We keep getting asked for a waist-high tripod turnstile for staff entrances, canteens and small stations, so I'd like you to design one. We'd build about 400 a year. People show a card, one direction is freed, they push through, and it must lock again behind them. Once they're past halfway it mustn't let them back. If the power goes or the fire alarm opens its contact, the lane has to clear by itself with at least 480 mm free, and an attendant must be able to put it back by hand.

It stands indoors or under a roof, -25 to 55 °C, IP40. Keep the cabinet within 1350 x 330 x 1100 mm high, and under 45 kg so two fitters can carry it. It goes on four M12 floor anchors, with cables coming up through 3/4 inch conduits. The lane's far rail is 550 mm from our cabinet's side. Leave 40 to 70 mm between it and the bar's end, put the bar 750 to 900 mm up, and let nothing else stand more than 20 mm into the lane at rest. The bar has to take an 80 kg person sitting on its middle and, when locked, a 400 N shove at its end. People will step on anything low, too. A passage should need 10 to 30 N at mid-bar, and we want 25 people a minute and 5 million passages.

Mains is 110 V; the 12 V side may draw 36 W. The access firm supplies the card readers and a dry contact for each direction. Each reader needs a non-metal patch of 85 x 70 mm in the top, one at each end. We have our own sheet-metal, welding and machine shop, and the usual foundries, moulders, extruders, platers, heat treaters, spring makers and electronics houses nearby.

---

## What the bar has to take

An 80 kg person is 785 N at mid-bar. The 400 N shove acts 456 mm from the rotor's axis, so the lock must hold 400 x 0.456 = 182 N·m. At 25 people a minute each has 2.4 s, so the rotor must come to rest in well under a second.

## One bar level, two out of the way

For one arm of three to lie level, each arm must stand off the shaft by the same angle as the shaft stands from horizontal. The obvious choice is 45°. With 595 mm from the arms' common point to their ends, the idle arms would then reach 68 mm out of the cabinet's side. At 50° they end 9 mm inside it, so I take 50°.

Idle arms need room to hang. They reach 409 mm each way along the cabinet. A solid pedestal would push them forward into the lane. I use a bridge instead: two half-round columns with 900 mm between them, a beam on top and a low plinth. The beam's lane side slopes to carry the rotor. The bar's axis is 815 mm up and its end 495 mm out, which leaves 55 mm to the rail.

## Clearing the lane without power

Letting the rotor spin free would be simplest, but a bar would still cross the lane. So each arm pivots in a fork of the hub and falls 90°. It then hangs between the columns, with the head's corner 11 mm out, and 539 mm of lane is free.

A latch props the level arm. Sitting on the bar puts 785 N x 266 mm / 28.8 mm = 7.3 kN on its foot. With a square foot, that load would pass 2 to 7 mm to the tripping side of the latch's pin. Raking foot and shoulder by 12° moves it to the holding side, by 1.5 mm at the worst edge, and the load draws the latch in against a step.

Opening the latch with a powered coil would need a battery. Instead a magnet holds back a sprung striker, 1 mm clear of the passing latch tails. When power or the fire loop opens, two springs of 123 N drive the striker onto the top latch. The magnet is rated 550 N against their 246 N. To reset, the attendant presses the fallen arm a little further, which lays the striker back on the magnet, and lifts the arm until it latches.

## Locking one way at a time

A friction brake at 45 mm radius would need 4 kN of grip, or about 13 kN of clamping at a friction of 0.3. A toothed wheel needs only a pawl in the way: 182 N·m at 46.5 mm is 3.9 kN, carried by hardened steel. Two hook pawls each block one direction, and each has its own 12 W solenoid to lift it. The wheel has three sets of three teeth, so the pawl that isn't lifted drops in behind the user at 61°, 89.75° and 118.5°. If the hooks reached the shaft's middle, the first catch would come only at 69.5°, and from 60° until then just the spring would resist. So they end 3.45 mm short of it, which moves them and the outer teeth 4.25° away from the middle teeth: 69.5° - 2 x 4.25° = 61°. A catch before 60° would be a trap. Without power both pawls drop, and the one ahead stops the rotor at 120° - 61° = 59° at the latest. As that lies before the catch behind, the spring can always bring the rotor home. Two proximity sensors tell the controller the direction and when a passage can't be undone.

## A light push and a quiet stop

A three-lobed cam and a sprung roller bring the rotor home from either side of 60°. The spring goes from 334 to 470 N over 12.2 mm, which stores 4.9 J. Spread over 60° that is 4.7 N·m, or about 17 N at mid-bar.

The same 4.9 J drives the rotor into its stop in the second half. A second lever on the cam gives a damper about 6 mm to absorb it, so roughly 800 N. Small shock absorbers are made for fast blows and give little force at this creeping rod speed. I choose an adjustable feed-control damper, M20, 25 to 1750 N.

## Carrying the rotor

Two sealed ball bearings stand 51.5 mm apart in one housing. The seated person puts 785 N x 356 mm / 51.5 mm = 5.4 kN on the upper 6206 (static rating 11.2 kN) and 5.9 kN on the lower 6207 (15.3 kN). The 42CrMo4 shaft drives the hub through three 8 mm dowels at 27 mm radius: 182 N·m gives 2.2 kN each, or 45 MPa.

The arms are 40 x 3 mm stainless tube. At the tube's root, 785 N x 240 mm / 3003 mm³ is 63 MPa. Tubes of 38 x 2 mm would save 1.4 kg, but local stress at their welded root may reach yield near 850 N, which is a thin margin. The thicker tube raises that to 850 N x 3003 / 1935 = 1319 N. The heads are S355 plate. A 6.35 mm S355 plate carries the whole mechanism and bolts to two 3.42 mm cross members in the beam.

## A skin that two people can carry

The skin is brushed 304, 1.21 mm thick, with 1.52 mm for the beam. A 2 mm skin would weigh 65% more. Two channels under the plinth take feet. Anchor plates with four 14 mm holes and the conduit entries lie in the column feet, behind lift-off doors. The lid opens on two 5 N·m torque hinges, which hold it at any angle: 10 N·m against about 6.7 N·m from its weight. Each reader sits under a flush ABS window of 98 x 80 mm.

## Making 400 a year

Press dies don't pay at this volume, so the sheet pieces are laser-cut and folded, with one inside radius per gauge where possible. The cabinet is TIG-welded, ground and brushed. The hub is sand-cast A356 with 2° of draft, then machined. Shaft, housing, posts and pivot pins are turned. Wheel, cam, pawls and latches are cut from plate, machined and hardened. Windows and indicator lens are moulded, because their stepped pads fill the cut-outs flush.

Bearings, solenoids, magnet, damper, track rollers, locks, hinges, sensors, labels, power supply and breaker are bought.

## Building it up

Weld the cabinet and hook in the doors. Build the mechanism on the bench: shaft, bearings and housing, plate, lock wheel and cam, then pawls, solenoids, striker, levers and damper, with the centring spring last. Lower it into the beam and bolt it down. Fit the latches to the hub, screw the hub on from the lane side and pin the arms. The electrical tray goes in next, then the lid. The eye bolt sets the spring's pull and the damper is adjusted on test.

## Check against the brief

- Cabinet size: met; 1200 x 299 x 990 mm, over hinges and hub, against 1350 x 330 x 1100 mm. Setting the columns further apart may add 150 mm at most.
- Mass: missed; about 52 kg against 45, and over 54 with the changes below. The stiffened plinth, large bearings and arm tubes cost that weight. Ask the buyer: may lid, hub and arms be carried separately and screwed on at the site? The lid's hinges then need screws instead of rivets, and what is left must be weighed.
- Bar height and gap to the rail: met; 815 mm (750 to 900) and 55 mm (40 to 70).
- Nothing else in the lane: met; the hub's fork stands 3 mm out, where 20 mm is allowed.
- 80 kg on the bar: to be tested; tube and bearings hold by these sums. Local stress at the tube's welded root may reach yield near 1319 N, 1.7 times the load.
- 400 N shove: to be tested on the complete lock. The tube sees 400 N x 480 mm / 3003 mm³ = 64 MPa and the dowels 45 MPa.
- Feet on the plinth: to be tested.
- Push: met on average, at about 17 N (10 to 30); the peak, estimated at 20 N, is to be tested.
- No way back past halfway: missed for the first 1°; a pawl bars the way from 61° on. Between 60° and 61° only the spring resists, so that a power failure can't trap anyone; ask the buyer if that may stay.
- 25 people a minute: to be tested; I expect the rotor home in about 0.6 s.
- 5 million passages: to be tested.
- Lane clears without power: missed under load; 539 mm against 480, met for a free arm. Someone caught before halfway must step back with the bar, because the pawl ahead stops it by 59°; pawls that lift without power would free it, and must be worked out. With more than roughly 9 to 22 N pressing on its end, the latch waits until the load eases. A latch that holds by its shape does that, which can bar the way out of a fire. Once tripped, the load itself must push it open, which is to be worked out. Someone sitting there then drops with the bar, and a brake that lets the bare arm fall can't stop that, so two labels on the lid's lane side warn of it. The hazard stays open until the buyer says if they are enough.
- Put back by hand: to be tested.
- 12 V power: to be tested; two solenoids and the magnet take 29.3 W, which leaves 6.7 W for lamp, sensors and controller.
- IP40: missed at the hub, which has a 2.5 mm gap round it and open slots. The 1 mm gaps beside the doors and under the lid's two ends leave no margin against a 1 mm wire and must be narrowed. The electrics need closed IP40 covers, and the heat under them at 55 °C must be checked; ask the buyer if the hub may then stay open.
- -25 to 55 °C: to be tested, above all the magnet's hold when hot. The damper stiffens in frost and needs resetting, so a type with steadier oil must be found.
- Anchors, conduits and reader patches: met; 14 mm holes for M12, 28 mm entries for 26.7 mm conduit, and 98 x 80 mm windows for 85 x 70.
- Mains: met; the supply takes 85 to 264 V.
- Card contacts and relocking: not shown; the leads are drawn, but the board's circuit and program must still be made.

Other weak spots: the turning arms pass the columns' edges at about 16 mm, which can catch a hand. The columns must stand further apart, with cut-back corners, to give a hand the 100 mm of ISO 13854; 150 mm more of beam, lid and plinth adds about 2.8 kg. That length alone gives at most 16 + 75 = 91 mm, so it must be drawn whether the corners can yield the rest beside the doors. Someone running through overloads the damper for a moment; that force must be worked out for damper, lever and block. The sensors sit close together and may disturb each other, so one must be bought with another frequency. The lid takes about 58 N to lift, because its hinges resist both ways. The damper's ratings need the supplier's confirmation.

Next, as the model below has none of these changes yet:

1. Redraw latch, pawl release, columns and the 1 mm gaps, choose damper and sensors, and test them with the tubes and teeth; release waits for these.
2. Draw the covers, make the board's circuit and program, and get the buyer's answers; release waits for these too.

design.py (build123d, millimetres) builds the pieces and their assembly, and ends with product, the parts list, where each made piece names the folder of its shop programs. Its other words: bodies: what moves as one, the first standing still; joins: how the copies of a body hold; joints: a tree, each at 0 in the pose drawn; stops: copies that meet at the end of a range; loops: pins that close a linkage; followers: pushed along until they touch; springs: their two ends; cables: drawn only; order: each copy with the way it comes from, and how far; show: about six seconds of the product at work; stands: false if it is held, hung or bolted down; mounted: what a wall, door or bench holds; carries: the load of its use; yearly: how many are made in a year; spec: the ratings, loads, sizes and flows of such a product; tolerances: datums, sizes and fits that matter, by piece. Part 1 of 3:

FILE: design.py
"""Waist-high tripod turnstile: two-way solenoid lock with anti-reverse teeth, damped cam centring and drop arms."""
from math import acos, asin, atan2, cos, degrees, dist, radians, sin, sqrt, tan

from build123d import *


# ---- Cabinet: the lane is at +x; the far end is like the near one
LENGTH, WIDTH, HEIGHT = 1200, 280, 990
HALF = WIDTH / 2
SHEET, BEAM_T, BEND_R = 1.21, 1.52, 1.6  # 18 and 16 gauge
SPAN = 450  # from the middle to a column's inner face
ROUND_Y = LENGTH / 2 - HALF - SPAN  # from that face to the centre of the half-round
SEAM_X, SEAM_Z, SEAM_GAP = 115, 927, 1  # upright seams of a column; the lid's seam
PLINTH_H, BEAM_Z, RIM = 45, 690, 14
STIFFENER_W = WIDTH / 5  # two channels carry the plinth's top
PANEL_W, SILL_Z, LINTEL_Z = 268, 128, 601  # the panels lie behind the shell's flanges
GLAND_D, GLAND_L, GLAND_PLACES = 20, 27, [(-80, 880), (-35, 880)]  # mains and signals apart
DOOR_Z, DOOR_TOP, DOOR_W, DOOR_DEEP, DOOR_HOOK, DOOR_NOTCH = 115, 613, 228, 16, 8, 3
DOOR_RISE = 1.5  # from the flanges to the lintel: a shut door can't be lifted off its hooks
DOOR_LOCK_Z, LID_LOCK_Z = 580, 960
DOOR_TILT = degrees(atan2(DOOR_NOTCH - SHEET, SILL_Z - DOOR_Z))  # then it lifts out
LOCK_D, LOCK_FLAT, LOCK_L, LOCK_GRIP, LOCK_CAM, LOCK_CAM_W = 19, 16, 20, 20.2, 35, 16  # 19 mm cam lock
ANCHOR_T, ANCHOR_D, ANCHOR_PLACES = 3.04, 14, [(-85, 50), (85, 50)]  # M12 floor anchors
CONDUIT_D, CONDUIT_PLACES, SITE_CABLE_D = 28, [(-25, 80), (25, 80)], 8.5  # 3/4 inch conduit
NOSE_SLOPE = 18
WINDOW_W, WINDOW_L, WINDOW_Y, WINDOW_STUDS = 98, 80, 50, (118, 56)
LENS_D, LENS_PLATE, LENS_STUDS, LENS_BOSS = 66, 84, 68, 8  # plates and studs lie under the lid
WALL, PCB_T = 2.5, 1.6  # of mouldings and boards
HINGE_Y, HINGE_PITCH, HINGE_T, HINGE_K, HINGE_HOLE = 300, 36, 7, 16, 6.6  # riveted to the back
RIVET_D, RIVET_HEAD, BACKING_L, BACKING_W, BACKING_T = 6.4, 13.4, 70, 24, 2.28  # a backing lies behind each leaf
KEEPER_T, KEEPER_Y, KEEPER_PLAY, DOOR_PLAY = 3.04, -26, 0.8, 0.5  # at the locks' cams

# ---- Rotor. Mechanism frame: z up the shaft from the beam's sloping face, x toward the level arm
SLOPE = 40  # of that face, and of the shaft from upright
ARM_Z, APEX_X, APEX_DEPTH = 815, 40, 30  # the arms' axes meet this far behind the face
ARM_REACH, TUBE_D, TUBE_WALL = 495, 40, 3
PIVOT_S, COLLAR_S, PLUG_T, CAP_T = 85, 23, 3, 4  # along the arm: apex to pivot, pivot to collar
TUBE_L = HALF + ARM_REACH - APEX_X - PIVOT_S - COLLAR_S - PLUG_T - CAP_T
PIVOT = (PIVOT_S * cos(radians(SLOPE)), APEX_DEPTH - PIVOT_S * sin(radians(SLOPE)))
THIRDS = (0, 120, 240)
HUB_D, HUB_HOLE, DISC_OUT, DISC_IN, DRAFT = 192, 197, -7, 1, 2
CROWN_D, CROWN_Z = 74, -21  # the outer face is a shallow cone
FORK_W, FORK_R, FORK_FROM, FORK_TO, CAST_R = 42, 18, 24, 102, 2
RIB_R, RIB_TO, BOSS_D, BOSS_TOP = 10, 91, 100, 21  # the boss ties the ribs together round the shaft's flange
SLOT_W, SLOT_FROM, SLOT_TO, SLOT_R, PAD, HORN_Z = 19.1, 23, 86, 5, 0.5, -13
LIP_X, LIP_Z, LIP_R = 31.2, -14, 2.5  # a lip hides the latch from the lane
SEAT_D, BOSS_Z, SPIGOT_D, SPIGOT_DEEP, HUB_SCREW_R, HUB_SINK = 74, 12, 20, 5, 27, 18
DOWEL_D, DOWEL_L, DOWEL_FIT, DOWEL_DEEP, HUB_SPREAD = 8, 24, 0.03, 18, 40  # a screw and a dowel flank each slot
PIN_D, PIN_L, PIN_GROOVE = 14, 39, 12.5
HEAD_PLATE, HEAD_T, HEAD_R, NECK, LOBE, HORN_X = 19.05, 18.7, 20, 28, 22, 93  # ground on both faces
TANG_W, TANG_L, TANG_PLAY = 24, 20, 0.3  # the head runs on through the collar
SHOULDER_W, SHOULDER_OUT, SHOULDER_STEP, SHOULDER_TURN = 5, 32, 3, 20
SHOULDER_RAKE = 12  # of the shoulder and the latch's foot: a load on the arm draws the latch in against the step
LATCH_AT, LATCH_T, LATCH_PIN, LATCH_R, LATCH_GAP = (-25, 40), 15.88, 8, 9, 0.05  # from the arm's pivot
LATCH_THROAT, LATCH_NOSE = (-22, 31), [(77.8, 12.5), (83.2, -2), (85, 4)]
TIGHT, LATCH_BORE = 0.02, LATCH_PIN + 0.06  # the hub is reamed tight on its m6 dowel pins; the latch runs dry
LATCH_TRIP, LATCH_STOP, TAIL_X, TAIL_Z, TAIL_R = 11.3, 12, 93, 38, 4
PEG_X, PEG_Z, PEG_D, PEG_L = 90.5, HORN_Z + 0.5, 4, 30
ARM_LIFT, ARM_DROP = 2, 90  # the arm lifts past level so that the latch snaps in, and falls onto the latch's nose
ARM_RISE = 0.9  # on its way out, the latch's raked foot lifts the arm so far

# ---- Mechanism
BRACKET_T, BRACKET_R, CROSS_T, CROSS_R = 2.28, 3.2, 3.42, 4
STRIKER_X, STRIKER_GAP, STRIKER_T, RAMP_FROM, RAMP = 94, 1, 19.05, 11, 20
MAGNET_D, MAGNET_H, MAGNET_SHIM, ROD_Y, ROD_D, ROD_L = 40, 27, 1, 30, 8, 50  # the shim sets the striker's gap
GUIDE_D, GUIDE_BORE, GUIDE_HEAD, GUIDE_UP, GUIDE_DOWN = 12, ROD_D + 0.1, 16, 7, 8
STRIKER_Z, STRIKER_ROOM = TAIL_Z + STRIKER_GAP, MAGNET_H + MAGNET_SHIM
PLATE_Z, PLATE_T, PLATE_X, PLATE_Y = STRIKER_Z + STRIKER_T + STRIKER_ROOM, 6.35, (-102, 120), 165
PLATE_TOP, STRIKE = PLATE_Z + PLATE_T, ROD_L - STRIKER_ROOM - PLATE_T - GUIDE_UP
MOUNT_X, MOUNT_Y, CROSS_W, CROSS_STUD, PLATE_WINDOWS = (-65, 80), 150, 28, 13, [(47, -90), (70, 116)]
SHAFT_D, FLANGE_D, FLANGE_T, SHOULDER_D, SPACER_D, NUT_M, SHAFT_TOP = 28, 70, 10, 42, 40, 20, 153
LOW_Z, LOW_BORE, LOW_RING, LOW_D, LOW_B = 29, 35, 47, 72, 17  # bearing 6207
TOP_Z, TOP_BORE, TOP_RING, TOP_D, TOP_B = 81, 30, 41, 62, 16  # bearing 6206
K6, RELIEF, RELIEF_L, FLOAT = 0.01, 0.4, 3, 0.2  # the seats' fit, run-out for the grinding wheel, and the bearings' end float
HOUSING_Z, HOUSING_D, PILOT_D, FOOT_D, FOOT_T, FOOT_R = 26, 82, 72, 120, 12, 50
CLIP_GROOVE, CLIP_T, CLIP_W = 65, 2, 2.15  # DIN 472 circlip
SHIM_T, KEY_B, KEY_H, KEY_L, KEY_SUNK, KEYWAY, KEY_ANGLES = 1, 8, 7, 22, 4, 3.3, (60, 180)  # DIN 6885 keys
WHEEL_Z, WHEEL_T, WHEEL_R, ROOT_R, ROOT_FILLET = TOP_Z + TOP_B + SHIM_T, 15.88, 50, 43, 2.5
LOCK_PLAY, TOOTH = 1.5, 8  # degrees from the rotor's rest to either pawl, and across a tooth
HOOK_BACK, TOOTH_LEAN = 3.45, 0.25  # the hooks end short of the shaft's middle; the teeth's flanks lean to meet them squarely
TOOTH_PITCH = 30 + TOOTH_LEAN - LOCK_PLAY  # the trailing pawl catches at 61, 89.75 and 118.5 degrees of a passage: before 60, both pawls could trap the rotor
CAM_Z, CAM_T, CAM_LOW, CAM_HIGH, CAM_HOLLOW = WHEEL_Z + WHEEL_T, 9.53, 23, 41, 11
FIXTURE_R, FIXTURE_D, DISC_BORE = 27, 6.6, SHAFT_D + 0.04
POST_D, POST_COLLAR, POST_PILOT, POST_BORE, PAWL_PLAY = 14, 24, 5, 8.5, 0.4
BUSH_D, BUSH_L, BUSH_FLANGE, BUSH_T, BUSH_PLAY = 16, 12, 22, 1, 0.3
PAWL_AT, PAWL_R, PAWL_TIP, PAWL_BACK, PAWL_TOP, PAWL_LIFT, PAWL_EYE = (-55, 48), 11, 2.5, 40, 15, 9.5, (30, 6.5)
PAWL_T = 15.4  # ground from the wheel's plate, so that its play is sure
PAWL_Z, LINK_L, LINK_T = WHEEL_Z + PAWL_T, 22, 2.66
SOL_L, SOL_W, SOL_H, SOL_AXIS, SOL_EYE, SOL_HOLES, SOL_SPRING = 39, 28, 24, 13.1, 31.3, 20, 7
PULL = PAWL_EYE[0] * sin(radians(PAWL_LIFT))
LINK_X, LINK_Y, SOL_Z = PAWL_AT[0] + PAWL_EYE[0], PAWL_AT[1] + PAWL_EYE[1], PAWL_Z + 3
SOL_Y = LINK_Y + LINK_L + SOL_EYE + PULL
ROLLER_D, ROLLER_B, LEVER_T, LEVER_Z = 19, 11, 9.53, CAM_Z + 13.5
LEVER_AT, LEVER_W, SPRING_ARM = (42, 80), 20, 60
SPRING_X, SPRING_Y, SPRING_Z, SPRING_L = LEVER_AT[0] + SPRING_ARM, LEVER_AT[1] - LEVER_W / 2, LEVER_Z + LEVER_T / 2, 158
EYE_D, EYE_L, EYE_HOLE, ANCHOR_Y = 18, 60, 9, -128  # DIN 444 eye bolt: its nuts set the push on the arms
BRAKE_AT, BRAKE_ARM = (-54, -82), 32  # the damper's lever rides on a lobe as the rotor comes to rest
DAMPER_D, DAMPER_PITCH, DAMPER_L, DAMPER_STROKE, DAMPER_OUT = 20, 1.5, 88, 19, 9  # a feed-control type, which brakes at a creeping rod speed
DAMPER_ROD, DAMPER_BORE = 5, DAMPER_STROKE + 12
DAMPER_X, DAMPER_FRONT = BRAKE_AT[0] - BRAKE_ARM, BRAKE_AT[1] - LEVER_W / 2 - DAMPER_OUT
DAMPER_Y = DAMPER_FRONT - 11.5
BLOCK_W, BLOCK_T, BLOCK_AXIS, BLOCK_HOLES, BLOCK_THREAD = 28, 15, SPRING_Z - PLATE_TOP, [(-8, 0), (8, 0)], 12
BLOCK_H = round(BLOCK_AXIS + BLOCK_W / 2)
FOOT_HOLES = [(17, -8), (17, 8)]  # in the foot of a solenoid's bracket
SENSOR_X, SENSOR_TURN, SENSOR_HOLES = -WHEEL_R - 1, 19, [(-28, -5.5), (-28, 5.5)]  # the two sensors tell the way, and when a passage can't be undone

# ---- Electrics
TRAY_AT, TRAY_L, TRAY_W, TRAY_FOOT, TRAY_H = (312, 795), 260, 160, 20, 12
TRAY_STUDS = [(x, y) for x in (-95, 95) for y in (-91, 91)]
SUPPLY_AT, SUPPLY_HOLES, SUPPLY_POLES = (33, -10), (62, 74), [(x * 9.5, 41, 19.5) for x in range(-2, 3)]  # +, -, earth, N, L
BREAKER_AT, RAIL_HOLES = (108, 10), 24
BOARD_AT, BOARD_L, BOARD_W, BOARD_HOLES, STANDOFF = (-74, 0), 100, 90, (90, 80), 8
POLE = 3.81  # screw plugs: wired in the hand, then pushed on
TERMINALS = {"J1": (28, -38, 2), "J2": (-32, -38, 3), "J3": (-12, -38, 2), "J10": (6, -38, 2),  # first pole's x and y, poles
             "J4": (34, 38, 2), "J5": (21, 38, 2), "J6": (8, 38, 2), "J7": (-4, 38, 4), "J8": (-23, 38, 4)}
LAMP_PLUG, LAMP_HOLE = (-3.75, -34), 5.3
EARTH_AT, BOND_AT, LID_BOND_AT = (400, 892), (370, 910), (-100, 420)

UP, DOWN = (Align.CENTER, Align.CENTER, Align.MIN), (Align.CENTER, Align.CENTER, Align.MAX)
CUT = Mode.SUBTRACT


def polar(r, angle):
    return r * cos(radians(angle)), r * sin(radians(angle))


def turned(point, angle):
    return polar(dist(point, (0, 0)), degrees(atan2(point[1], point[0])) + angle)


def grid(w, l):
    return [(i * w / 2, j * l / 2) for i in (-1, 1) for j in (-1, 1)]


def nearest(sketch, points):
    return [sketch.vertices().sort_by_distance((*p, 0))[0] for p in points]


def folded(corners, t, r):
    """Section of a folded sheet, from the corners of its middle line."""
    with BuildSketch() as section:
        with BuildLine():
            FilletPolyline(*corners, radius=r + t / 2)
        trace(line_width=t)
    return section.sketch


def half_round(inset=0, start=0):
    """Plan of a column, from its inner face at y = 0."""
    r = HALF - inset
    with BuildSketch() as plan:
        with BuildLine():
            Polyline((r, ROUND_Y), (r, start), (-r, start), (-r, ROUND_Y))
            ThreePointArc((-r, ROUND_Y), (0, ROUND_Y + r), (r, ROUND_Y))
        make_face()
    return plan.sketch


def lock_hole():
    with BuildSketch() as hole:
        Circle(LOCK_D / 2 + 0.1)
        Rectangle(2 * LOCK_D, LOCK_FLAT + 0.2, mode=Mode.INTERSECT)
    return hole.sketch


def lathe(*outline):
    """A turned piece, from the (diameter, z) corners of its section."""
    with BuildPart() as piece:
        with BuildSketch(Plane.XZ):
            Polygon(*[(d / 2, z) for d, z in outline], align=None)
        revolve(axis=Axis.Z)
    return piece.part


def ring(outside, bore, length):
    return lathe((bore, 0), (outside, 0), (outside, length), (bore, length))


# ---- Frames
OUT = polar(1, SLOPE)
MECH = Pos(APEX_X + APEX_DEPTH * OUT[1], 0, ARM_Z - APEX_DEPTH * OUT[0]) * Rot(0, -SLOPE, 0)
FORKS = [MECH * Rot(0, 0, a) for a in THIRDS]
HEAD = Pos(PIVOT[0], 0, PIVOT[1]) * Rot(90, 0, 0) * Rot(0, 0, -SHOULDER_TURN)
LATCH = HEAD * Pos(*LATCH_AT)
LATCH_X, _, LATCH_Z = LATCH.position
ARM_ANGLE = SHOULDER_TURN - SLOPE  # of the arm in the head's own plan
ARM = Pos(PIVOT[0], 0, PIVOT[1]) * Rot(0, 90 + SLOPE, 0)
SET_SCREW = Pos(0, 0, HEAD_T / 2) * Rot(0, 0, ARM_ANGLE) * Rot(90, 0, 0)
ENDS = [Rot(0, 0, a) * Pos(0, SPAN, 0) for a in (180, 0)]
NOSE = Pos(0, 0, HEIGHT - SHEET) * Rot(-NOSE_SLOPE, 0, 0)


def slope_x(z):
    return MECH.position.X + (z - MECH.position.Z) / tan(radians(SLOPE))


def slope_z(x):
    return MECH.position.Z + (x - MECH.position.X) * tan(radians(SLOPE))


# ---- Cabinet
def make_column_shell():
    with BuildPart() as shell:
        with BuildSketch() as plan:
            add(half_round())
            fillet(plan.vertices().group_by(Axis.Y)[0], BEND_R + SHEET)
            add(half_round(SHEET, SHEET), mode=CUT)
            fillet(nearest(plan, [(s * (HALF - 2 * SHEET), 2 * SHEET) for s in (-1, 1)]), BEND_R)
            Rectangle(2 * SEAM_X, 4 * SHEET, mode=CUT)
        extrude(amount=SEAM_Z)
    return shell.part


def make_upper_panel():
    y, z = 1.5 * SHEET, LINTEL_Z + SHEET / 2
    with BuildPart() as panel:
        with BuildSketch(Plane.YZ):  # the door's cam bears on the edge of the flange
            add(folded([(y, SEAM_Z - 2), (y, z), (LOCK_GRIP - DOOR_PLAY, z)], SHEET, BEND_R))
        extrude(amount=PANEL_W / 2, both=True)
        with BuildSketch(Plane.XZ):
            with Locations(*GLAND_PLACES):
                Circle(GLAND_D / 2 + 0.1)
        extrude(amount=-3 * SHEET, mode=CUT)
    return panel.part


def make_lower_panel():
    with BuildPart() as panel:
        Box(PANEL_W, SILL_Z, SHEET, align=(Align.CENTER, Align.MIN, Align.MIN))
    return panel.part


def make_door():
    x, face = (DOOR_W - SHEET) / 2, DOOR_W - 2 * (SHEET + BEND_R)
    notch = SHEET + DOOR_NOTCH
    with BuildPart() as door:
        with BuildSketch(Plane.XY.offset(DOOR_Z)):
            add(folded([(-x, DOOR_DEEP), (-x, SHEET / 2), (x, SHEET / 2), (x, DOOR_DEEP)], SHEET, BEND_R))
        extrude(amount=DOOR_TOP - DOOR_Z)
        for side in (Plane.YZ.offset(face / 2), Plane.YZ.offset(-DOOR_W / 2)):
            with BuildSketch(side):  # the flanges end in hooks that sit on the lower panel
                Polygon((0, DOOR_Z), (DOOR_DEEP, DOOR_Z), (DOOR_DEEP, SILL_Z - DOOR_HOOK), (notch, SILL_Z - DOOR_HOOK), (notch, SILL_Z), (0, SILL_Z), align=None)
                with Locations((0, LINTEL_Z - DOOR_RISE)):
                    Rectangle(DOOR_DEEP, DOOR_TOP, align=Align.MIN)
            extrude(amount=SHEET + BEND_R, mode=CUT)
        with BuildSketch(Plane.XZ):
            with Locations(Location((0, DOOR_LOCK_Z), 90)):
                add(lock_hole())
        extrude(amount=-SHEET, mode=CUT)
    return door.part


def make_anchor_plate():
    with BuildPart() as plate:
        with BuildSketch():
            add(half_round(SHEET + 0.05, 2 * SHEET))
            with Locations(*ANCHOR_PLACES):
                Circle(ANCHOR_D / 2, mode=CUT)
            with Locations(*CONDUIT_PLACES):
                Circle(CONDUIT_D / 2, mode=CUT)
        extrude(amount=ANCHOR_T)
    return plate.part


def make_plinth():
    x, z = HALF - SHEET / 2, PLINTH_H - SHEET / 2
    with BuildPart() as plinth:
        with BuildSketch(Plane.XZ):
            add(folded([(-x, 0), (-x, z), (x, z), (x, 0)], SHEET, BEND_R))
        extrude(amount=SPAN, both=True)
        with Locations((0, 0, z)):  # the top reaches between the shells' flanges
            Box(2 * SEAM_X - 1, 2 * (SPAN + SHEET), SHEET)
    return plinth.part


def make_plinth_stiffener():
    x, z = (STIFFENER_W - SHEET) / 2, PLINTH_H - 1.5 * SHEET
    with BuildPart() as stiffener:
        with BuildSketch(Plane.XZ):
            add(folded([(-x, 0), (-x, z), (x, z), (x, 0)], SHEET, BEND_R))
        extrude(amount=SPAN - STIFFENER_W / 2, both=True)
    return stiffener.part


def make_beam():
    x, top, low = HALF - BEAM_T / 2, SEAM_Z - BEAM_T / 2, BEAM_Z + BEAM_T / 2
    lift = BEAM_T / 2 / OUT[0]
    section = folded([(RIM - HALF, top), (-x, top), (-x, low), (slope_x(low - lift), low), (x, slope_z(x) + lift), (x, top), (HALF - RIM, top)], BEAM_T, BEND_R)
    with BuildPart() as beam:
        with BuildSketch(Plane.XZ):
            add(section)
        extrude(amount=SPAN + SHEET, both=True)
        for end in ENDS:  # notches for the shells' flanges
            y = end.position.Y * (1 + SHEET / SPAN)
            with Locations((1 - SEAM_X, y, BEAM_Z)):
                Box(WIDTH, 2 * SHEET, HEIGHT, align=(Align.MAX, Align.CENTER, Align.CENTER), mode=CUT)
            with Locations(MECH * Pos((SEAM_X - 1 - MECH.position.X) / OUT[0], y, 0)):
                Box(WIDTH, 2 * SHEET, HEIGHT, align=(Align.MIN, Align.CENTER, Align.CENTER), mode=CUT)
        with Locations(MECH):
            Cylinder(HUB_HOLE / 2, 4 * BEAM_T, mode=CUT)
        with BuildSketch(Plane.YZ.offset(-HALF)):
            with Locations(*[(s * HINGE_Y + y, SEAM_Z - HINGE_PITCH / 2) for s in (-1, 1) for y in (-HINGE_PITCH / 2, HINGE_PITCH / 2)]):
                Circle(HINGE_HOLE / 2)
        extrude(amount=BEAM_T, mode=CUT)
    return beam.part


def make_cross_member():
    """A bulkhead from wall to wall of the beam; the flange carries the mechanism."""
    z, (back, front) = PLATE_Z - CROSS_T / 2, (MOUNT_X[0] - 20, MOUNT_X[1] + 20)
    knee, wall, floor, lift = PLATE_Z - CROSS_T - CROSS_R, HALF - BEAM_T, BEAM_Z + BEAM_T, BEAM_T / OUT[0]
    mech = lambda x, z: turned((x - MECH.position.X, z - MECH.position.Z), -SLOPE)
    folds = [mech(-wall, floor), mech(slope_x(floor - lift), floor), mech(wall, slope_z(wall) + lift)]
    with BuildPart() as member:
        with BuildSketch(Plane.YZ.offset(back)):
            add(folded([(CROSS_T / 2, knee - 1), (CROSS_T / 2, z), (CROSS_W, z)], CROSS_T, CROSS_R))
        extrude(amount=front - back)
        with BuildSketch(Plane.XZ) as web:
            Polygon(*folds, mech(wall, SEAM_Z - 7), (front, knee - 1), (back, knee - 1), mech(-wall, BEAM_Z + 55), align=None)
            chamfer(nearest(web, folds), 4)
            with Locations(*[(x, 38) for x in (-140, -70, 0, 70)]):
                Circle(22, mode=CUT)
        extrude(amount=-CROSS_T)
    return member.part


def make_hinge_backing():
    with BuildPart() as backing:
        with BuildSketch():
            RectangleRounded(BACKING_W, BACKING_L, 3)
            with GridLocations(0, HINGE_PITCH, 1, 2):
                Circle(HINGE_HOLE / 2, mode=CUT)
        extrude(amount=BACKING_T)
    return backing.part

def make_keeper():
    """The lid lock's cam turns in under its hook."""
    wall, rim, hook, stem = HALF - BEAM_T, SEAM_Z - BEAM_T, LID_LOCK_Z + LOCK_CAM_W / 2 + KEEPER_PLAY, HALF - LOCK_GRIP - 4
    with BuildPart() as keeper:
        with BuildSketch() as outline:
            Polygon((wall, rim - 25), (wall, rim - 3), (wall - 3, rim), (stem, rim), (stem, hook), (stem + 6, hook), (stem + 6, hook + 9), (stem - 9, hook + 9), (stem - 9, rim - 10), align=None)
            fillet(outline.vertices().group_by(Axis.X)[0], 4)
        extrude(amount=KEEPER_T)
    return keeper.part


def make_lid():
    x, top, low = HALF - SHEET / 2, HEIGHT - SHEET / 2, SEAM_Z + SHEET / 2
    with BuildPart() as lid:
        with BuildSketch(Plane.XZ):
            add(folded([(RIM - HALF, low), (-x, low), (-x, top), (x, top), (x, low), (HALF - RIM + 2, low)], SHEET, BEND_R))
        extrude(amount=SPAN, both=True)
        with Locations((0, 0, HEIGHT)):
            Hole(LENS_D / 2 + 0.2, SHEET)
        with BuildSketch(Plane.YZ.offset(HALF)):
            with Locations((0, LID_LOCK_Z)):
                add(lock_hole())
        extrude(amount=-SHEET, mode=CUT)
        with BuildSketch(Plane.YZ.offset(-HALF)):
            with Locations(*[(s * HINGE_Y + y, SEAM_Z + HINGE_PITCH / 2) for s in (-1, 1) for y in (-HINGE_PITCH / 2, HINGE_PITCH / 2)]):
                Circle(HINGE_HOLE / 2)
        extrude(amount=SHEET, mode=CUT)
    return lid.part

def make_nose_plate():
    stretch = 1 / cos(radians(NOSE_SLOPE))
    with BuildPart() as nose:
        with BuildSketch():
            with BuildLine():
                Polyline((HALF, ROUND_Y * stretch), (HALF, 0), (-HALF, 0), (-HALF, ROUND_Y * stretch))
                EllipticalCenterArc((0, ROUND_Y * stretch), HALF, HALF * stretch, start_angle=0, arc_size=180)
            make_face()
            with Locations((0, WINDOW_Y)):
                RectangleRounded(WINDOW_W + 0.4, WINDOW_L + 0.4, 4.2, mode=CUT)
        extrude(amount=SHEET)
    return nose.part


def make_nose_skirt():
    with BuildPart() as solid:
        with BuildSketch(Plane.XY.offset(SEAM_Z + SEAM_GAP)):
            add(half_round())
        extrude(amount=HEIGHT - SEAM_Z)
        split(bisect_by=Plane(NOSE), keep=Keep.BOTTOM)
    with BuildPart() as skirt:
        for face in solid.faces():
            if abs(face.normal_at().Z) < 0.01 and face.center().Y > 1:
                thicken(face, amount=-SHEET)
    return skirt.part


def moulded_pad(outline, plate):
    """A plate with a cored pad that fills a cut-out of the lid, flush with its top."""
    with BuildPart() as pad:
        extrude(plate, amount=-WALL)
        extrude(outline, amount=SHEET)
        with BuildSketch(Plane.XY.offset(-WALL)):
            add(outline)
            offset(amount=-0.7 * WALL)
        extrude(amount=SHEET, taper=10, mode=CUT)
        fillet(pad.faces().filter_by(Plane.XY).sort_by(Axis.Z)[1].edges(), 0.8)
    return pad.part


def make_reader_window():
    pad = moulded_pad(RectangleRounded(WINDOW_W, WINDOW_L, 4), RectangleRounded(WINDOW_STUDS[0] + 18, WINDOW_L + 12, 6))
    with BuildPart() as window:
        add(pad)
        with Locations(*grid(*WINDOW_STUDS)):
            Hole(3.25)
    return window.part


def make_lens():
    pad = moulded_pad(Circle(LENS_D / 2), RectangleRounded(LENS_PLATE, LENS_PLATE, 8))
    with BuildPart() as lens:
        add(pad)
        with Locations(*[(x, y, -LENS_BOSS) for x, y in grid(LENS_STUDS, LENS_STUDS)]):  # bosses for the lamp board
            Cone(5, 5.2, LENS_BOSS - WALL, align=UP)
            Cone(3.4, 3.25, LENS_BOSS, align=UP, mode=CUT)
        fillet(lens.edges().filter_by(GeomType.CIRCLE).filter_by(lambda e: abs(e.radius - 5.2) < 0.01), 0.8)
    return lens.part


def bare_board(length, width, holes, hole_d):
    with BuildPart() as board:
        with BuildSketch():
            Rectangle(length, width)
            with Locations(*grid(*holes)):
                Circle(hole_d / 2, mode=CUT)
        extrude(amount=PCB_T)
    return board.part


def make_lamp_board():
    return bare_board(LENS_PLATE, LENS_PLATE, (LENS_STUDS, LENS_STUDS), LAMP_HOLE)


def make_control_board():
    return bare_board(BOARD_L, BOARD_W, BOARD_HOLES, 3.2)


def make_tray():
    y, low, top = TRAY_W / 2, SHEET / 2, TRAY_H - SHEET / 2
    with BuildPart() as tray:
        with BuildSketch(Plane.YZ):
            add(folded([(-y - TRAY_FOOT, low), (-y, low), (-y, top), (y, top), (y, low), (y + TRAY_FOOT, low)], SHEET, BEND_R))
        extrude(amount=TRAY_L / 2, both=True)
        with Locations(*TRAY_STUDS):
            Hole(3.5)
        for centre, holes, d in ((SUPPLY_AT, grid(*SUPPLY_HOLES), 3.4), (BOARD_AT, grid(*BOARD_HOLES), 4.2), (BREAKER_AT, [(-RAIL_HOLES / 2, 0), (RAIL_HOLES / 2, 0)], 4.5)):
            with Locations(centre), Locations(*holes):
                Hole(d / 2)
    return tray.part


# ---- Rotor
def lug(centre, r, end):
    """A round nose on two straight flanks that rise from the disc's inner face."""
    side = 1 if centre[1] > DISC_IN else -1
    feet = [(FORK_FROM, DISC_IN), (end, DISC_IN)]
    touch = lambda p, hand: Vector(centre) + polar(r, degrees(atan2(p[1] - centre[1], p[0] - centre[0]) + hand * acos(r / dist(p, centre))))
    with BuildSketch() as outline:
        with BuildLine():
            flanks = Polyline(touch(feet[0], -side), *feet, touch(feet[1], side))
            ThreePointArc(flanks @ 1, (centre[0], centre[1] + side * r), flanks @ 0)
        make_face()
    return outline.sketch


def hub_casting():
    """The cast shape of the hub, without its slots: a coned disc with three forks and a boss, trimmed to its rim."""
    taper, blank = tan(radians(DRAFT)), HUB_D + 30
    edge = CROWN_Z + (DISC_OUT - CROWN_Z) * (blank - CROWN_D) / (HUB_D - CROWN_D)
    with BuildPart() as fork:
        with BuildSketch(Plane.XZ):
            add(lug(PIVOT, FORK_R, FORK_TO))
            add(lug((LATCH_X, LATCH_Z), RIB_R, RIB_TO))  # carries the latch
        extrude(amount=FORK_W, both=True)
        with BuildSketch(Plane.YZ) as section:
            side = lambda z: (FORK_W / 2 - abs(z - DISC_IN) * taper, z)
            Polygon((0, -50), side(-50), side(0), (FORK_W / 2 + CAST_R + 1, DISC_IN), side(DISC_IN), side(50), (0, 50), align=None)
            fillet(nearest(section, [side(DISC_IN)]), CAST_R)
            mirror(about=Plane.YZ)
        extrude(amount=HUB_D, mode=Mode.INTERSECT)
    with BuildPart() as hub:
        add(lathe((0, CROWN_Z), (CROWN_D, CROWN_Z), (blank, edge), (blank, DISC_IN), (BOSS_D, DISC_IN), (BOSS_D - 2 * BOSS_TOP * taper, BOSS_TOP), (0, BOSS_TOP)), rotation=(0, 0, 60))
        fillet(hub.edges().filter_by(GeomType.CIRCLE).sort_by_distance((BOSS_D / 2, 1, DISC_IN))[0], CAST_R)
        for a in THIRDS:
            add(fork.part.rotate(Axis.Z, a))
        cone = hub.faces().sort_by_distance((-HUB_D / 3, 0, CROWN_Z))[0]
        fillet([e for wire in cone.inner_wires() for e in wire.edges()], CAST_R)
        add(lathe((0, -50), (HUB_D - 100 * taper, -50), (HUB_D, DISC_IN), (HUB_D, 50), (0, 50)), mode=Mode.INTERSECT)
    return hub.part


HUB_SEAT = [(SEAT_D, BOSS_TOP), (SEAT_D, BOSS_Z + 1.5), (SEAT_D - 3, BOSS_Z), (SPIGOT_D, BOSS_Z), (SPIGOT_D, BOSS_Z - SPIGOT_DEEP)]
HUB_SCREWS, HUB_DOWELS = ([polar(HUB_SCREW_R, a + s * HUB_SPREAD) for a in THIRDS] for s in (1, -1))
SLOTS = [(SLOT_FROM, SLOT_TO, SLOT_R, LIP_Z, 1), (SLOT_FROM, HUB_D, SLOT_R, DISC_IN - PAD, 1), (LIP_X, HUB_D, LIP_R, HORN_Z, -1)]  # ends, corners, floor, open side


def slot_outline(start, end, corner):
    return Pos(start, 0) * RectangleRounded(end - start, SLOT_W, corner, align=(Align.MIN, Align.CENTER), mode=Mode.PRIVATE)


def make_hub():
    slots = [extrude(Pos(0, 0, floor) * slot_outline(*plan), 50, dir=(0, 0, side)) for *plan, floor, side in SLOTS]
    with BuildPart() as hub:
        add(hub_casting())
        for fork in (Rot(0, 0, a) for a in THIRDS):
            with Locations(fork):
                add(slots, mode=CUT)
            with Locations(fork * HEAD):
                Cylinder(PIN_D / 2, 2 * FORK_W, mode=CUT)
            with Locations(fork * LATCH):
                Cylinder((LATCH_PIN - TIGHT) / 2, 2 * FORK_W, mode=CUT)
            with Locations(fork * Pos(PEG_X, 0, 0)):
                Hole((PEG_D - TIGHT) / 2)
        add(lathe((0, BOSS_TOP), *HUB_SEAT, (0, BOSS_Z - SPIGOT_DEEP)), mode=CUT)
        with Locations(*[Location((*p, CROWN_Z), (180, 0, 0)) for p in HUB_SCREWS]):  # M8 screws to the shaft
            CounterSinkHole(4.5, HUB_SINK / 2, counter_sink_angle=90)
        with Locations(*[(*p, BOSS_Z) for p in HUB_DOWELS]):  # dowels carry the locking torque
            Hole((DOWEL_D + DOWEL_FIT) / 2, DOWEL_DEEP)
    return hub.part


def shoulder(along, above=0):
    """A place in the plan of the arm's head, from the outer corner of its raked shoulder."""
    x, y = turned((along, above), -SHOULDER_RAKE)
    return x - SHOULDER_OUT, y


def make_arm_head():
    """The latch stands on the shoulder at -x; the horn meets the hub if the arm is lifted."""
    arm = lambda p, q: turned((p, q), ARM_ANGLE)
    height, lifted = HORN_Z - PIVOT[1], SHOULDER_TURN - ARM_LIFT
    horn, rise = turned((HORN_X - PIVOT[0], height), lifted), degrees(asin(height / HEAD_R)) + lifted
    neck = [(COLLAR_S - 6, NECK / 2), (COLLAR_S, NECK / 2), (COLLAR_S, TANG_W / 2), (COLLAR_S + PLUG_T + TANG_L, TANG_W / 2)]
    with BuildPart() as head:
        with BuildSketch():
            with BuildLine():
                Polyline(polar(HEAD_R, 174), shoulder(SHOULDER_W, SHOULDER_STEP), shoulder(SHOULDER_W), shoulder(0))
                CenterArc((0, 0), SHOULDER_OUT, 180, LOBE)
                Polyline(polar(SHOULDER_OUT, 180 + LOBE), arm(-10, -NECK / 2 - 2), arm(10, -NECK / 2 - 2), *[arm(p, -q) for p, q in neck], *[arm(*p) for p in neck[:0:-1]], horn, polar(HEAD_R, rise))
                CenterArc((0, 0), HEAD_R, rise, 174 - rise)
            make_face()
            Circle(PIN_D / 2, mode=CUT)
        extrude(amount=HEAD_T)
        with Locations(SET_SCREW):
            Cylinder(2.5, NECK, align=UP, mode=CUT)  # M5, for the pivot pin
    return head.part


def plug_outline(rim, spigot, edge):
    d = TUBE_D - 2 * TUBE_WALL - 0.2
    return [(0, -rim), (TUBE_D - 2 * edge, -rim), (TUBE_D, edge - rim), (TUBE_D, 0), (d, 0), (d, spigot - 1), (d - 2, spigot), (0, spigot)]


COLLAR, CAP, SOCKET = plug_outline(PLUG_T, TANG_L, 0.5), plug_outline(CAP_T, 4, 1.5), (TANG_W + 2 * TANG_PLAY, HEAD_T + TANG_PLAY)
VENT_AT, VENT_D = (0, 14), 3  # for welding the tube shut


def make_arm_collar():
    """Welded to the head's tang at both its faces."""
    with BuildPart() as collar:
        add(lathe(*COLLAR))
        Box(*SOCKET, 4 * TANG_L, mode=CUT)
        with Locations(VENT_AT):
            Hole(VENT_D / 2)
    return collar.part


def make_arm_cap():
    return lathe(*CAP)


def make_arm_tube():
    return ring(TUBE_D, TUBE_D - 2 * TUBE_WALL, TUBE_L)


PIN_HALF = [(PIN_GROOVE, 3), (PIN_D - 0.06, 3), (PIN_D - 0.06, PIN_L / 2 - 0.5), (PIN_D - 1.06, PIN_L / 2), (0, PIN_L / 2)]
DRAW_THREAD, DRAW_HOLE = 8, 12  # M5, for pulling the pin


def make_pivot_pin():
    with BuildPart() as pin:
        add(lathe(*[(d, -z) for d, z in PIN_HALF[::-1]], *PIN_HALF))
        with Locations((0, 0, PIN_L / 2)):
            Hole(2.5, DRAW_THREAD)
            Hole(2.1, DRAW_HOLE)
    return pin.part


TAIL_UNDER = PEG_Z + PEG_L + (PEG_X + 0.4 * PEG_D - LATCH_X) * tan(radians(LATCH_STOP)) - LATCH_Z
TAIL_UNDER *= cos(radians(LATCH_STOP))  # from the pivot: the spring's peg stops the latch


def make_latch():
    """The leg props the arm, the striker hits the tail, and the fallen arm cocks the striker by the nose."""
    head = lambda x, y: (x - LATCH_AT[0], y - LATCH_AT[1])
    hub = lambda x, z: turned((x - LATCH_X, z - LATCH_Z), SHOULDER_TURN)
    foot = [head(*shoulder(*p)) for p in ((0, LATCH_GAP), (SHOULDER_W, LATCH_GAP), (SHOULDER_W, SHOULDER_STEP))]
    throat, under, nose, tail = head(*LATCH_THROAT), LATCH_Z + TAIL_UNDER, [hub(*p) for p in LATCH_NOSE], TAIL_Z - TAIL_R
    heel, saddle = hub(LATCH_NOSE[2][0], under), hub(TAIL_X - TAIL_R, tail)
    with BuildPart() as latch:
        with BuildSketch() as outline:
            Polygon(*foot, throat, *nose, heel,
                    hub(TAIL_X + TAIL_R, under), hub(TAIL_X + TAIL_R, tail), saddle, hub(LATCH_X, LATCH_Z + LATCH_R), (-LATCH_R, 0), align=None)
            fillet(nearest(outline, [throat, nose[0]]), 4)
            fillet(nearest(outline, [nose[1], heel]), 1)
            Circle(LATCH_R)
            with Locations(hub(TAIL_X, tail)):
                Circle(TAIL_R)
            fillet(nearest(outline, [saddle]), 2)
            Circle(LATCH_BORE / 2, mode=CUT)
        extrude(amount=LATCH_T)
    return latch.part


# ---- Mechanism
HOUSING_TOP, LOW_TOP, SHAFT_STEP = TOP_Z + TOP_B, LOW_Z + LOW_B, CAM_Z + CAM_T - 1.5
JOURNALS = [(LOW_BORE + K6, LOW_Z + RELIEF_L, LOW_TOP - 0.5), (TOP_BORE + K6, LOW_TOP - 0.5, HOUSING_TOP - 0.5), (SHAFT_D, HOUSING_TOP - 0.5, SHAFT_STEP)]  # each bearing is tight on its own step only
SHAFT = [(0, BOSS_Z - 4), (SPIGOT_D - 1, BOSS_Z - 4), (SPIGOT_D - 0.04, BOSS_Z - 3.5), (SPIGOT_D - 0.04, BOSS_Z), (FLANGE_D, BOSS_Z), (FLANGE_D, BOSS_Z + FLANGE_T),
         (SHOULDER_D + 2, BOSS_Z + FLANGE_T), (SHOULDER_D, BOSS_Z + FLANGE_T + 1), (SHOULDER_D, LOW_Z), (LOW_BORE - RELIEF, LOW_Z), (LOW_BORE - RELIEF, LOW_Z + RELIEF_L),
         *[corner for d, start, end in JOURNALS for corner in ((d, start), (d, end - 0.5), (d - 1, end))],
         (NUT_M - 3.5, SHAFT_STEP), (NUT_M - 3.5, SHAFT_STEP + 3), (NUT_M, SHAFT_STEP + 3), (NUT_M, SHAFT_TOP - 2), (NUT_M - 4, SHAFT_TOP), (0, SHAFT_TOP)]
HOUSING = [(LOW_D + 2, HOUSING_Z), (HOUSING_D, HOUSING_Z), (HOUSING_D, PLATE_Z - FOOT_T), (FOOT_D, PLATE_Z - FOOT_T), (FOOT_D, PLATE_Z), (PILOT_D, PLATE_Z), (PILOT_D, HOUSING_TOP),
           (TOP_D + 2, HOUSING_TOP), (TOP_D, HOUSING_TOP - 1), (TOP_D, LOW_TOP + FLOAT), (LOW_D, LOW_TOP + FLOAT), (LOW_D, HOUSING_Z + 1)]
SPACER_BORE, SPACER_L = TOP_BORE + 0.2, TOP_Z - LOW_TOP
FIXTURE_PLACES, HOUSING_SCREWS = [polar(FIXTURE_R, a + 60) for a in THIRDS], [polar(FOOT_R, a) for a in range(45, 360, 90)]
KEY_Z, KEYWAY_L = WHEEL_Z + KEY_L / 2, KEY_L + KEY_B  # square-ended keys bear over the wheel's whole thickness
KEY_SEATS = [Rot(0, 0, a) * Pos(SHAFT_D / 2 - KEY_SUNK, 0, KEY_Z) * Rot(0, 90, 0) for a in KEY_ANGLES]


def make_shaft():
    with BuildPart() as shaft:
        add(lathe(*SHAFT))
        with Locations(*HUB_SCREWS):
            Hole(4)  # M8
        with Locations(*HUB_DOWELS):
            Hole((DOWEL_D - TIGHT) / 2)
        for seat in KEY_SEATS:
            with BuildSketch(Plane(seat)):
                SlotOverall(KEYWAY_L, KEY_B)
            extrude(amount=KEY_H, mode=CUT)
    return shaft.part


def make_housing():
    """The rotor hangs by the upper bearing on the circlip, and bears upward by the lower one on the shoulder."""
    with BuildPart() as housing:
        add(lathe(*HOUSING))
        with Locations((0, 0, TOP_Z)):
            Cylinder(CLIP_GROOVE / 2, CLIP_W, align=DOWN, mode=CUT)
        with Locations(*HOUSING_SCREWS):
            Hole(4)  # M8
    return housing.part


def make_spacer():
    return ring(SPACER_D, SPACER_BORE, SPACER_L)


def keyed_disc(outline, t):
    with BuildPart() as disc:
        with BuildSketch():
            add(outline)
            Circle(DISC_BORE / 2, mode=CUT)
            with Locations(*[Rot(0, 0, a) for a in KEY_ANGLES]):
                Rectangle(SHAFT_D / 2 + KEYWAY, KEY_B, align=(Align.MIN, Align.CENTER), mode=CUT)
            with Locations(*FIXTURE_PLACES):  # held by these for milling
                Circle(FIXTURE_D / 2, mode=CUT)
        extrude(amount=t)
    return disc.part


def wheel_outline():
    """Three sets of three teeth: the outer flanks lock the rotor, and all of them bar its way back."""
    teeth = [a + 60 + n * TOOTH_PITCH for a in THIRDS for n in (-1, 0, 1)]
    flanks = [a + s * TOOTH / 2 for a in teeth for s in (-1, 1)]
    far, half = 2 * WHEEL_R, HOOK_BACK - 2 * WHEEL_R * tan(radians(TOOTH_LEAN))
    with BuildSketch() as wheel:
        for a in teeth:
            Polygon(*[turned(p, a) for p in ((0, -HOOK_BACK), (far, -half), (far, half), (0, HOOK_BACK))], align=None)
        Circle(ROOT_R)
        Circle(WHEEL_R, mode=Mode.INTERSECT)
        fillet(nearest(wheel, [polar(ROOT_R, a) for a in flanks]), ROOT_FILLET)
        fillet(nearest(wheel, [polar(WHEEL_R, a) for a in flanks]), 0.5)
    return wheel.sketch


def cam_outline():
    """Three lobes that rise evenly from their hollows, so the spring centres the rotor firmly."""
    with BuildSketch() as cam:
        with BuildLine():
            for a in THIRDS:
                for s in (-1, 1):
                    ThreePointArc(polar(CAM_LOW, a), polar((CAM_LOW + CAM_HIGH) / 2, a + 30 * s), polar(CAM_HIGH, a + 60 * s))
        make_face()
        fillet(nearest(cam, [polar(CAM_LOW, a) for a in THIRDS]), CAM_HOLLOW)
        fillet(nearest(cam, [polar(CAM_HIGH, a + 60) for a in THIRDS]), 4)
    return cam.sketch


def make_lock_wheel():
    return keyed_disc(wheel_outline(), WHEEL_T)


def make_cam():
    return keyed_disc(cam_outline(), CAM_T)


ROLLER_X = cam_outline().face().outer_wire().distance_to((0, 0, 0)) + ROLLER_D / 2
BRAKE_X = cam_outline().bounding_box().min.X - ROLLER_D / 2


def hull(*discs):
    """The outline round some (centre, radius) discs, listed anticlockwise."""
    with BuildSketch() as outline:
        with BuildLine():
            leaves = []
            for (a, ra), (b, rb) in zip(discs, discs[1:] + discs[:1]):
                along = (Vector(b) - Vector(a)).normalized()
                lean = (ra - rb) / dist(a, b)
                normal = along * lean + along.cross(Vector(0, 0, 1)) * sqrt(1 - lean ** 2)
                leaves.append(Line(Vector(a) + normal * ra, Vector(b) + normal * rb))
            for first, second in zip(leaves, leaves[1:] + leaves[:1]):
                TangentArc(first @ 1, second @ 0, tangent=first % 1)
        make_face()
    return outline.sketch

def pawl_outline():
    """A hook: its square face stops a tooth, and teeth that come from behind lift it by its sloping back."""
    reach, seat = -PAWL_AT[0] - HOOK_BACK, sqrt((ROOT_R + PAWL_TIP) ** 2 - (HOOK_BACK + PAWL_TIP) ** 2) - PAWL_AT[1]
    tip = Vector(reach, seat - PAWL_TIP / tan(radians(45 - PAWL_BACK / 2)))
    corners = {(-PAWL_R, -PAWL_TOP): 10, tuple(tip + polar(17, 180 - PAWL_BACK))[:2]: 4, tuple(tip)[:2]: PAWL_TIP, (reach, PAWL_TOP): 3, (-PAWL_R, PAWL_R): 10}
    with BuildSketch() as outline:
        Polygon(*corners, align=None)
        for corner, r in corners.items():
            fillet(nearest(outline, [corner]), r)
    return outline.sketch


def make_pawl():
    with BuildPart() as pawl:
        extrude(pawl_outline(), amount=PAWL_T)
        Hole(POST_D / 2)
        with Locations(PAWL_EYE):
            Hole(2)  # M4
    return pawl.part


def make_link():
    outline = hull(((0, 0), 5.5), ((LINK_L, 0), 3.5))
    with BuildPart() as link:
        extrude(outline, amount=LINK_T)
        Hole(2.6)
        with Locations((LINK_L, 0)):
            Hole(1.6)
    return link.part


def post_outline(rise, length, play):
    """A pivot, clamped to the plate by a bolt through it; its pilot takes the side load."""
    d, top = POST_D - play, rise + length
    return [(POST_BORE, -POST_PILOT), (d - 1, -POST_PILOT), (d, 0.5 - POST_PILOT), (d, 0), (POST_COLLAR, 0), (POST_COLLAR, rise), (d, rise), (d, top - 0.5), (d - 1, top), (POST_BORE, top)]


PAWL_POST, LEVER_POST = post_outline(WHEEL_Z - PLATE_TOP, PAWL_T + PAWL_PLAY, 0.06), post_outline(LEVER_Z - BUSH_T - PLATE_TOP, BUSH_L + BUSH_PLAY, 0.04)
ROLLER_ON_LEVER, HOOK_ON_LEVER = (ROLLER_X - LEVER_AT[0], -LEVER_AT[1]), (SPRING_ARM, -1)
ROLLER_ON_BRAKE = (BRAKE_AT[0] - BRAKE_X, BRAKE_AT[1])


def make_pawl_post():
    return lathe(*PAWL_POST)


def make_lever_post():
    return lathe(*LEVER_POST)

def bell_crank(roller, arm, *hooks):
    arms = [hull(((0, 0), LEVER_W / 2), (end, LEVER_W / 2)) for end in (roller, (arm, 0))]
    with BuildPart() as lever:
        with BuildSketch() as outline:
            add(arms)
            fillet(nearest(outline, [(LEVER_W / 2, -LEVER_W / 2)]), 5)
            Circle(POST_COLLAR / 2 + 1)
        extrude(amount=LEVER_T)
        Hole(BUSH_D / 2)
        with Locations(roller, *hooks):
            Hole(4)
    return lever.part


def make_lever():
    return bell_crank(ROLLER_ON_LEVER, SPRING_ARM + 2, HOOK_ON_LEVER)


def make_damper_lever():
    return bell_crank(ROLLER_ON_BRAKE, BRAKE_ARM + 5)


def make_solenoid_bracket():
    """The upright's face is x = 0 and the foot points to +x."""
    z = SOL_Z - PLATE_TOP
    with BuildPart() as bracket:
        with BuildSketch(Plane.XZ):
            add(folded([(BRACKET_T / 2, z + 10), (BRACKET_T / 2, BRACKET_T / 2), (24, BRACKET_T / 2)], BRACKET_T, BRACKET_R))
        extrude(amount=SOL_L / 2, both=True)
        with Locations(*FOOT_HOLES):
            Hole(2.25)
        with BuildSketch(Plane.YZ):
            with Locations((-SOL_HOLES / 2, z), (SOL_HOLES / 2, z)):
                Circle(1.7)
        extrude(amount=BRACKET_T, mode=CUT)
    return bracket.part


def block(bore):
    with BuildPart() as part:
        Box(BLOCK_W, BLOCK_T, BLOCK_H, align=UP)
        with Locations(Location((0, 0, BLOCK_AXIS), (90, 0, 0))):
            Hole(bore / 2)
        with Locations(*[Location((*p, 0), (180, 0, 0)) for p in BLOCK_HOLES]):
            Hole(3, BLOCK_THREAD)  # M6
            Hole(2.5, BLOCK_THREAD + 3)
    return part.part


def make_damper_block():
    return block(DAMPER_D)  # M20 x 1.5


def make_spring_block():
    return block(EYE_HOLE)


GUIDE = [(GUIDE_BORE, -GUIDE_DOWN - PLATE_T), (GUIDE_D - 1, -GUIDE_DOWN - PLATE_T), (GUIDE_D - 0.2, 0.4 - GUIDE_DOWN - PLATE_T), (GUIDE_D - 0.2, -PLATE_T - 1), (GUIDE_D + 0.04, -PLATE_T),
         (GUIDE_D + 0.04, 0), (GUIDE_HEAD, 0), (GUIDE_HEAD, GUIDE_UP - 0.5), (GUIDE_HEAD - 1, GUIDE_UP), (GUIDE_BORE, GUIDE_UP)]


def make_guide_bush():
    """Keeps the striker square to the magnet; its head stops the stroke."""
    return lathe(*GUIDE)


SIDES = (1, -1)
SOL_BRACKETS = [Pos(LINK_X + SOL_AXIS, s * SOL_Y, PLATE_TOP) for s in SIDES]
BLOCKS = [(DAMPER_X, DAMPER_Y), (SPRING_X, ANCHOR_Y)]
BLOCK_PLACES = [(x + i, y + j) for x, y in BLOCKS for i, j in BLOCK_HOLES]
FEET = [b * Pos(*p) for b in SOL_BRACKETS for p in FOOT_HOLES]
PAWL_PLACES, LEVER_PLACES = [(PAWL_AT[0], s * PAWL_AT[1]) for s in SIDES], [LEVER_AT, BRAKE_AT]
MOUNTS = [(x, s * MOUNT_Y) for s in SIDES for x in MOUNT_X]
ROD_PLACES = [(STRIKER_X, s * ROD_Y) for s in SIDES]
SENSOR_PLACES = [turned((SENSOR_X + x, y), -s * SENSOR_TURN) for s in SIDES for x, y in SENSOR_HOLES]
FOOT_PLACES = [(f.position.X, f.position.Y) for f in FEET]


def make_plate():
    with BuildPart() as plate:
        with BuildSketch() as outline:
            with Locations((PLATE_X[0], 0)):
                Rectangle(PLATE_X[1] - PLATE_X[0], 2 * PLATE_Y, align=(Align.MIN, Align.CENTER))
            chamfer(outline.vertices(), 22)
            with Locations(*MOUNTS):
                SlotOverall(16, 11, mode=CUT)
            with Locations(*PLATE_WINDOWS):  # the magnet's leads pass one of these
                RectangleRounded(55, 45, 10, mode=CUT)
        extrude(amount=PLATE_T)
        for places, d in (([(0, 0)], PILOT_D + 0.4), (HOUSING_SCREWS, 9), (PAWL_PLACES + LEVER_PLACES, POST_D),
                          (ROD_PLACES, GUIDE_D), ([(STRIKER_X, 0)], 5.5), (BLOCK_PLACES, 6.6), (FOOT_PLACES, 4), (SENSOR_PLACES, 3)):
            with Locations(*places):
                Hole(d / 2)
    return plate.part


def striker_outline():
    with BuildSketch() as outline:
        add(hull(((0, -ROD_Y), 10), ((0, 0), MAGNET_D / 2)))
        mirror(about=Plane.XZ)
    return outline.sketch


def make_striker():
    """Armature of the holding magnet; let go, it trips the level arm's latch, and its ramps trip one that is still turning in."""
    with BuildPart() as striker:
        extrude(striker_outline(), amount=STRIKER_T)
        for s in SIDES:
            split(bisect_by=Plane(Pos(0, s * RAMP_FROM) * Rot(s * RAMP, 0, 0)))
        with Locations((0, -ROD_Y), (0, ROD_Y)):
            Hole(3)  # M6
    return striker.part


LATCH_SPRING_L = LATCH_Z + TAIL_UNDER - DISC_IN + PAD
SPRINGS = {"latch": (0.7, 6.4, LATCH_SPRING_L, 32, 14), "striker": (2, 17, STRIKER_ROOM, 51, 9),  # wire, outside, fitted and free length, coils
           "damper": (1.1, 13, DAMPER_OUT, 21, 4), "centring": (4, 26, SPRING_L, 128, 22)}  # this one's hooks reach further, through the lever and the eye bolt


def make_spring(kind):
    wire, outside, length, *_ = SPRINGS[kind]
    return ring(outside, outside - 2 * wire, length)


# ---- Bought parts
def hexagon(flats, height):
    with BuildPart() as part:
        with BuildSketch():
            RegularPolygon(flats / 2, 6, major_radius=False)
        extrude(amount=height)
    return part.part


def screw(length, m, key, *head):
    top = head[-1][1]
    with BuildPart() as part:
        add(lathe((0, -length), (0.8 * m, -length), (m, 0.1 * m - length), *head, (0, top)))
        with Locations((0, 0, top - 0.45 * m)):
            add(hexagon(key, m), mode=CUT)
    return part.part


def cap_screw(m, length):
    d, key = {3: (5.5, 2.5), 4: (7, 3), 5: (8.5, 4), 6: (10, 5), 8: (13, 6)}[m]
    return screw(length, m, key, (m, 0), (d, 0), (d, 0.9 * m), (d - 0.2 * m, m))


def pan_screw(m, length):
    d, k = {3: (5.6, 2.4), 4: (8, 3.1)}[m]
    return screw(length, m, 0.6 * m, (m, 0), (d, 0), (d, 0.45 * k), (0.6 * d, k))


def shoulder_screw(d, length, m, thread, head, k):
    return screw(thread, m, d / 2, (m, -0.45 * m), (0.75 * m, -0.45 * m), (0.75 * m, 0), (d, 0), (d, length), (head, length), (head, length + k))


def nut(m, flats, height, collar=None):
    with BuildPart() as part:
        add(hexagon(flats, height))
        if collar:
            with Locations((0, 0, collar[2])):
                Cylinder(collar[0] / 2, collar[1], align=UP)
        Hole(m / 2)
    return part.part


def dowel(d, length):
    return lathe((0, 0), (0.8 * d, 0), (d, 0.1 * d), (d, length - 0.1 * d), (0.8 * d, length), (0, length))


def weld_stud(m, flange, length):
    return lathe((0, 0), (flange, 0), (flange, 1), (0.88 * m, 1), (0.88 * m, 2), (m, 2), (m, length), (0, length))


def make_rivet(grip):
    """A countersunk blind rivet, as set."""
    return lathe((0, -2), (3.9, -2), (3.9, 0), (RIVET_HEAD, 0), (RIVET_D, -2.02), (RIVET_D, -grip), (9.3, -grip), (9.3, -grip - 3), (6, -grip - 8), (0, -grip - 8))


def make_bearing_ring(face, middle, width, gap=0):
    return lathe((face, 0), *[(middle + gap + rise, part * width) for rise, part in ((0, 0), (0, 0.25), (6, 0.5), (0, 0.75), (0, 1))], (face, width))


def make_lever_bush():
    with BuildPart() as bush:
        with Locations((0, 0, -BUSH_T)):
            Cylinder(BUSH_D / 2, BUSH_L, align=UP)
            Cylinder(BUSH_FLANGE / 2, BUSH_T, align=UP)
        Hole(POST_D / 2)
    return bush.part


def make_eye_bolt():
    with BuildPart() as bolt:
        with Locations(Rot(0, 90, 0)):
            Cylinder(EYE_D / 2, 9)
        Cylinder(4, EYE_L, align=UP)
        with Locations(Rot(0, 90, 0)):
            Hole(4)
    return bolt.part


def make_circlip(groove, t):
    with BuildPart() as clip:
        add(ring(groove, 0.83 * groove, t))
        Box(0.14 * groove, groove, 2 * t, align=(Align.CENTER, Align.MAX, Align.CENTER), mode=CUT)
    return clip.part


def make_lock_barrel():
    with BuildPart() as barrel:
        Cylinder(LOCK_D / 2, LOCK_L, align=DOWN)
        Box(LOCK_D, LOCK_FLAT, 2 * LOCK_L, mode=Mode.INTERSECT)
        Cylinder(11.5, 2.5, align=UP)
        chamfer(barrel.edges().group_by(Axis.Z)[-1], 1)
        Hole(6.55)
    return barrel.part
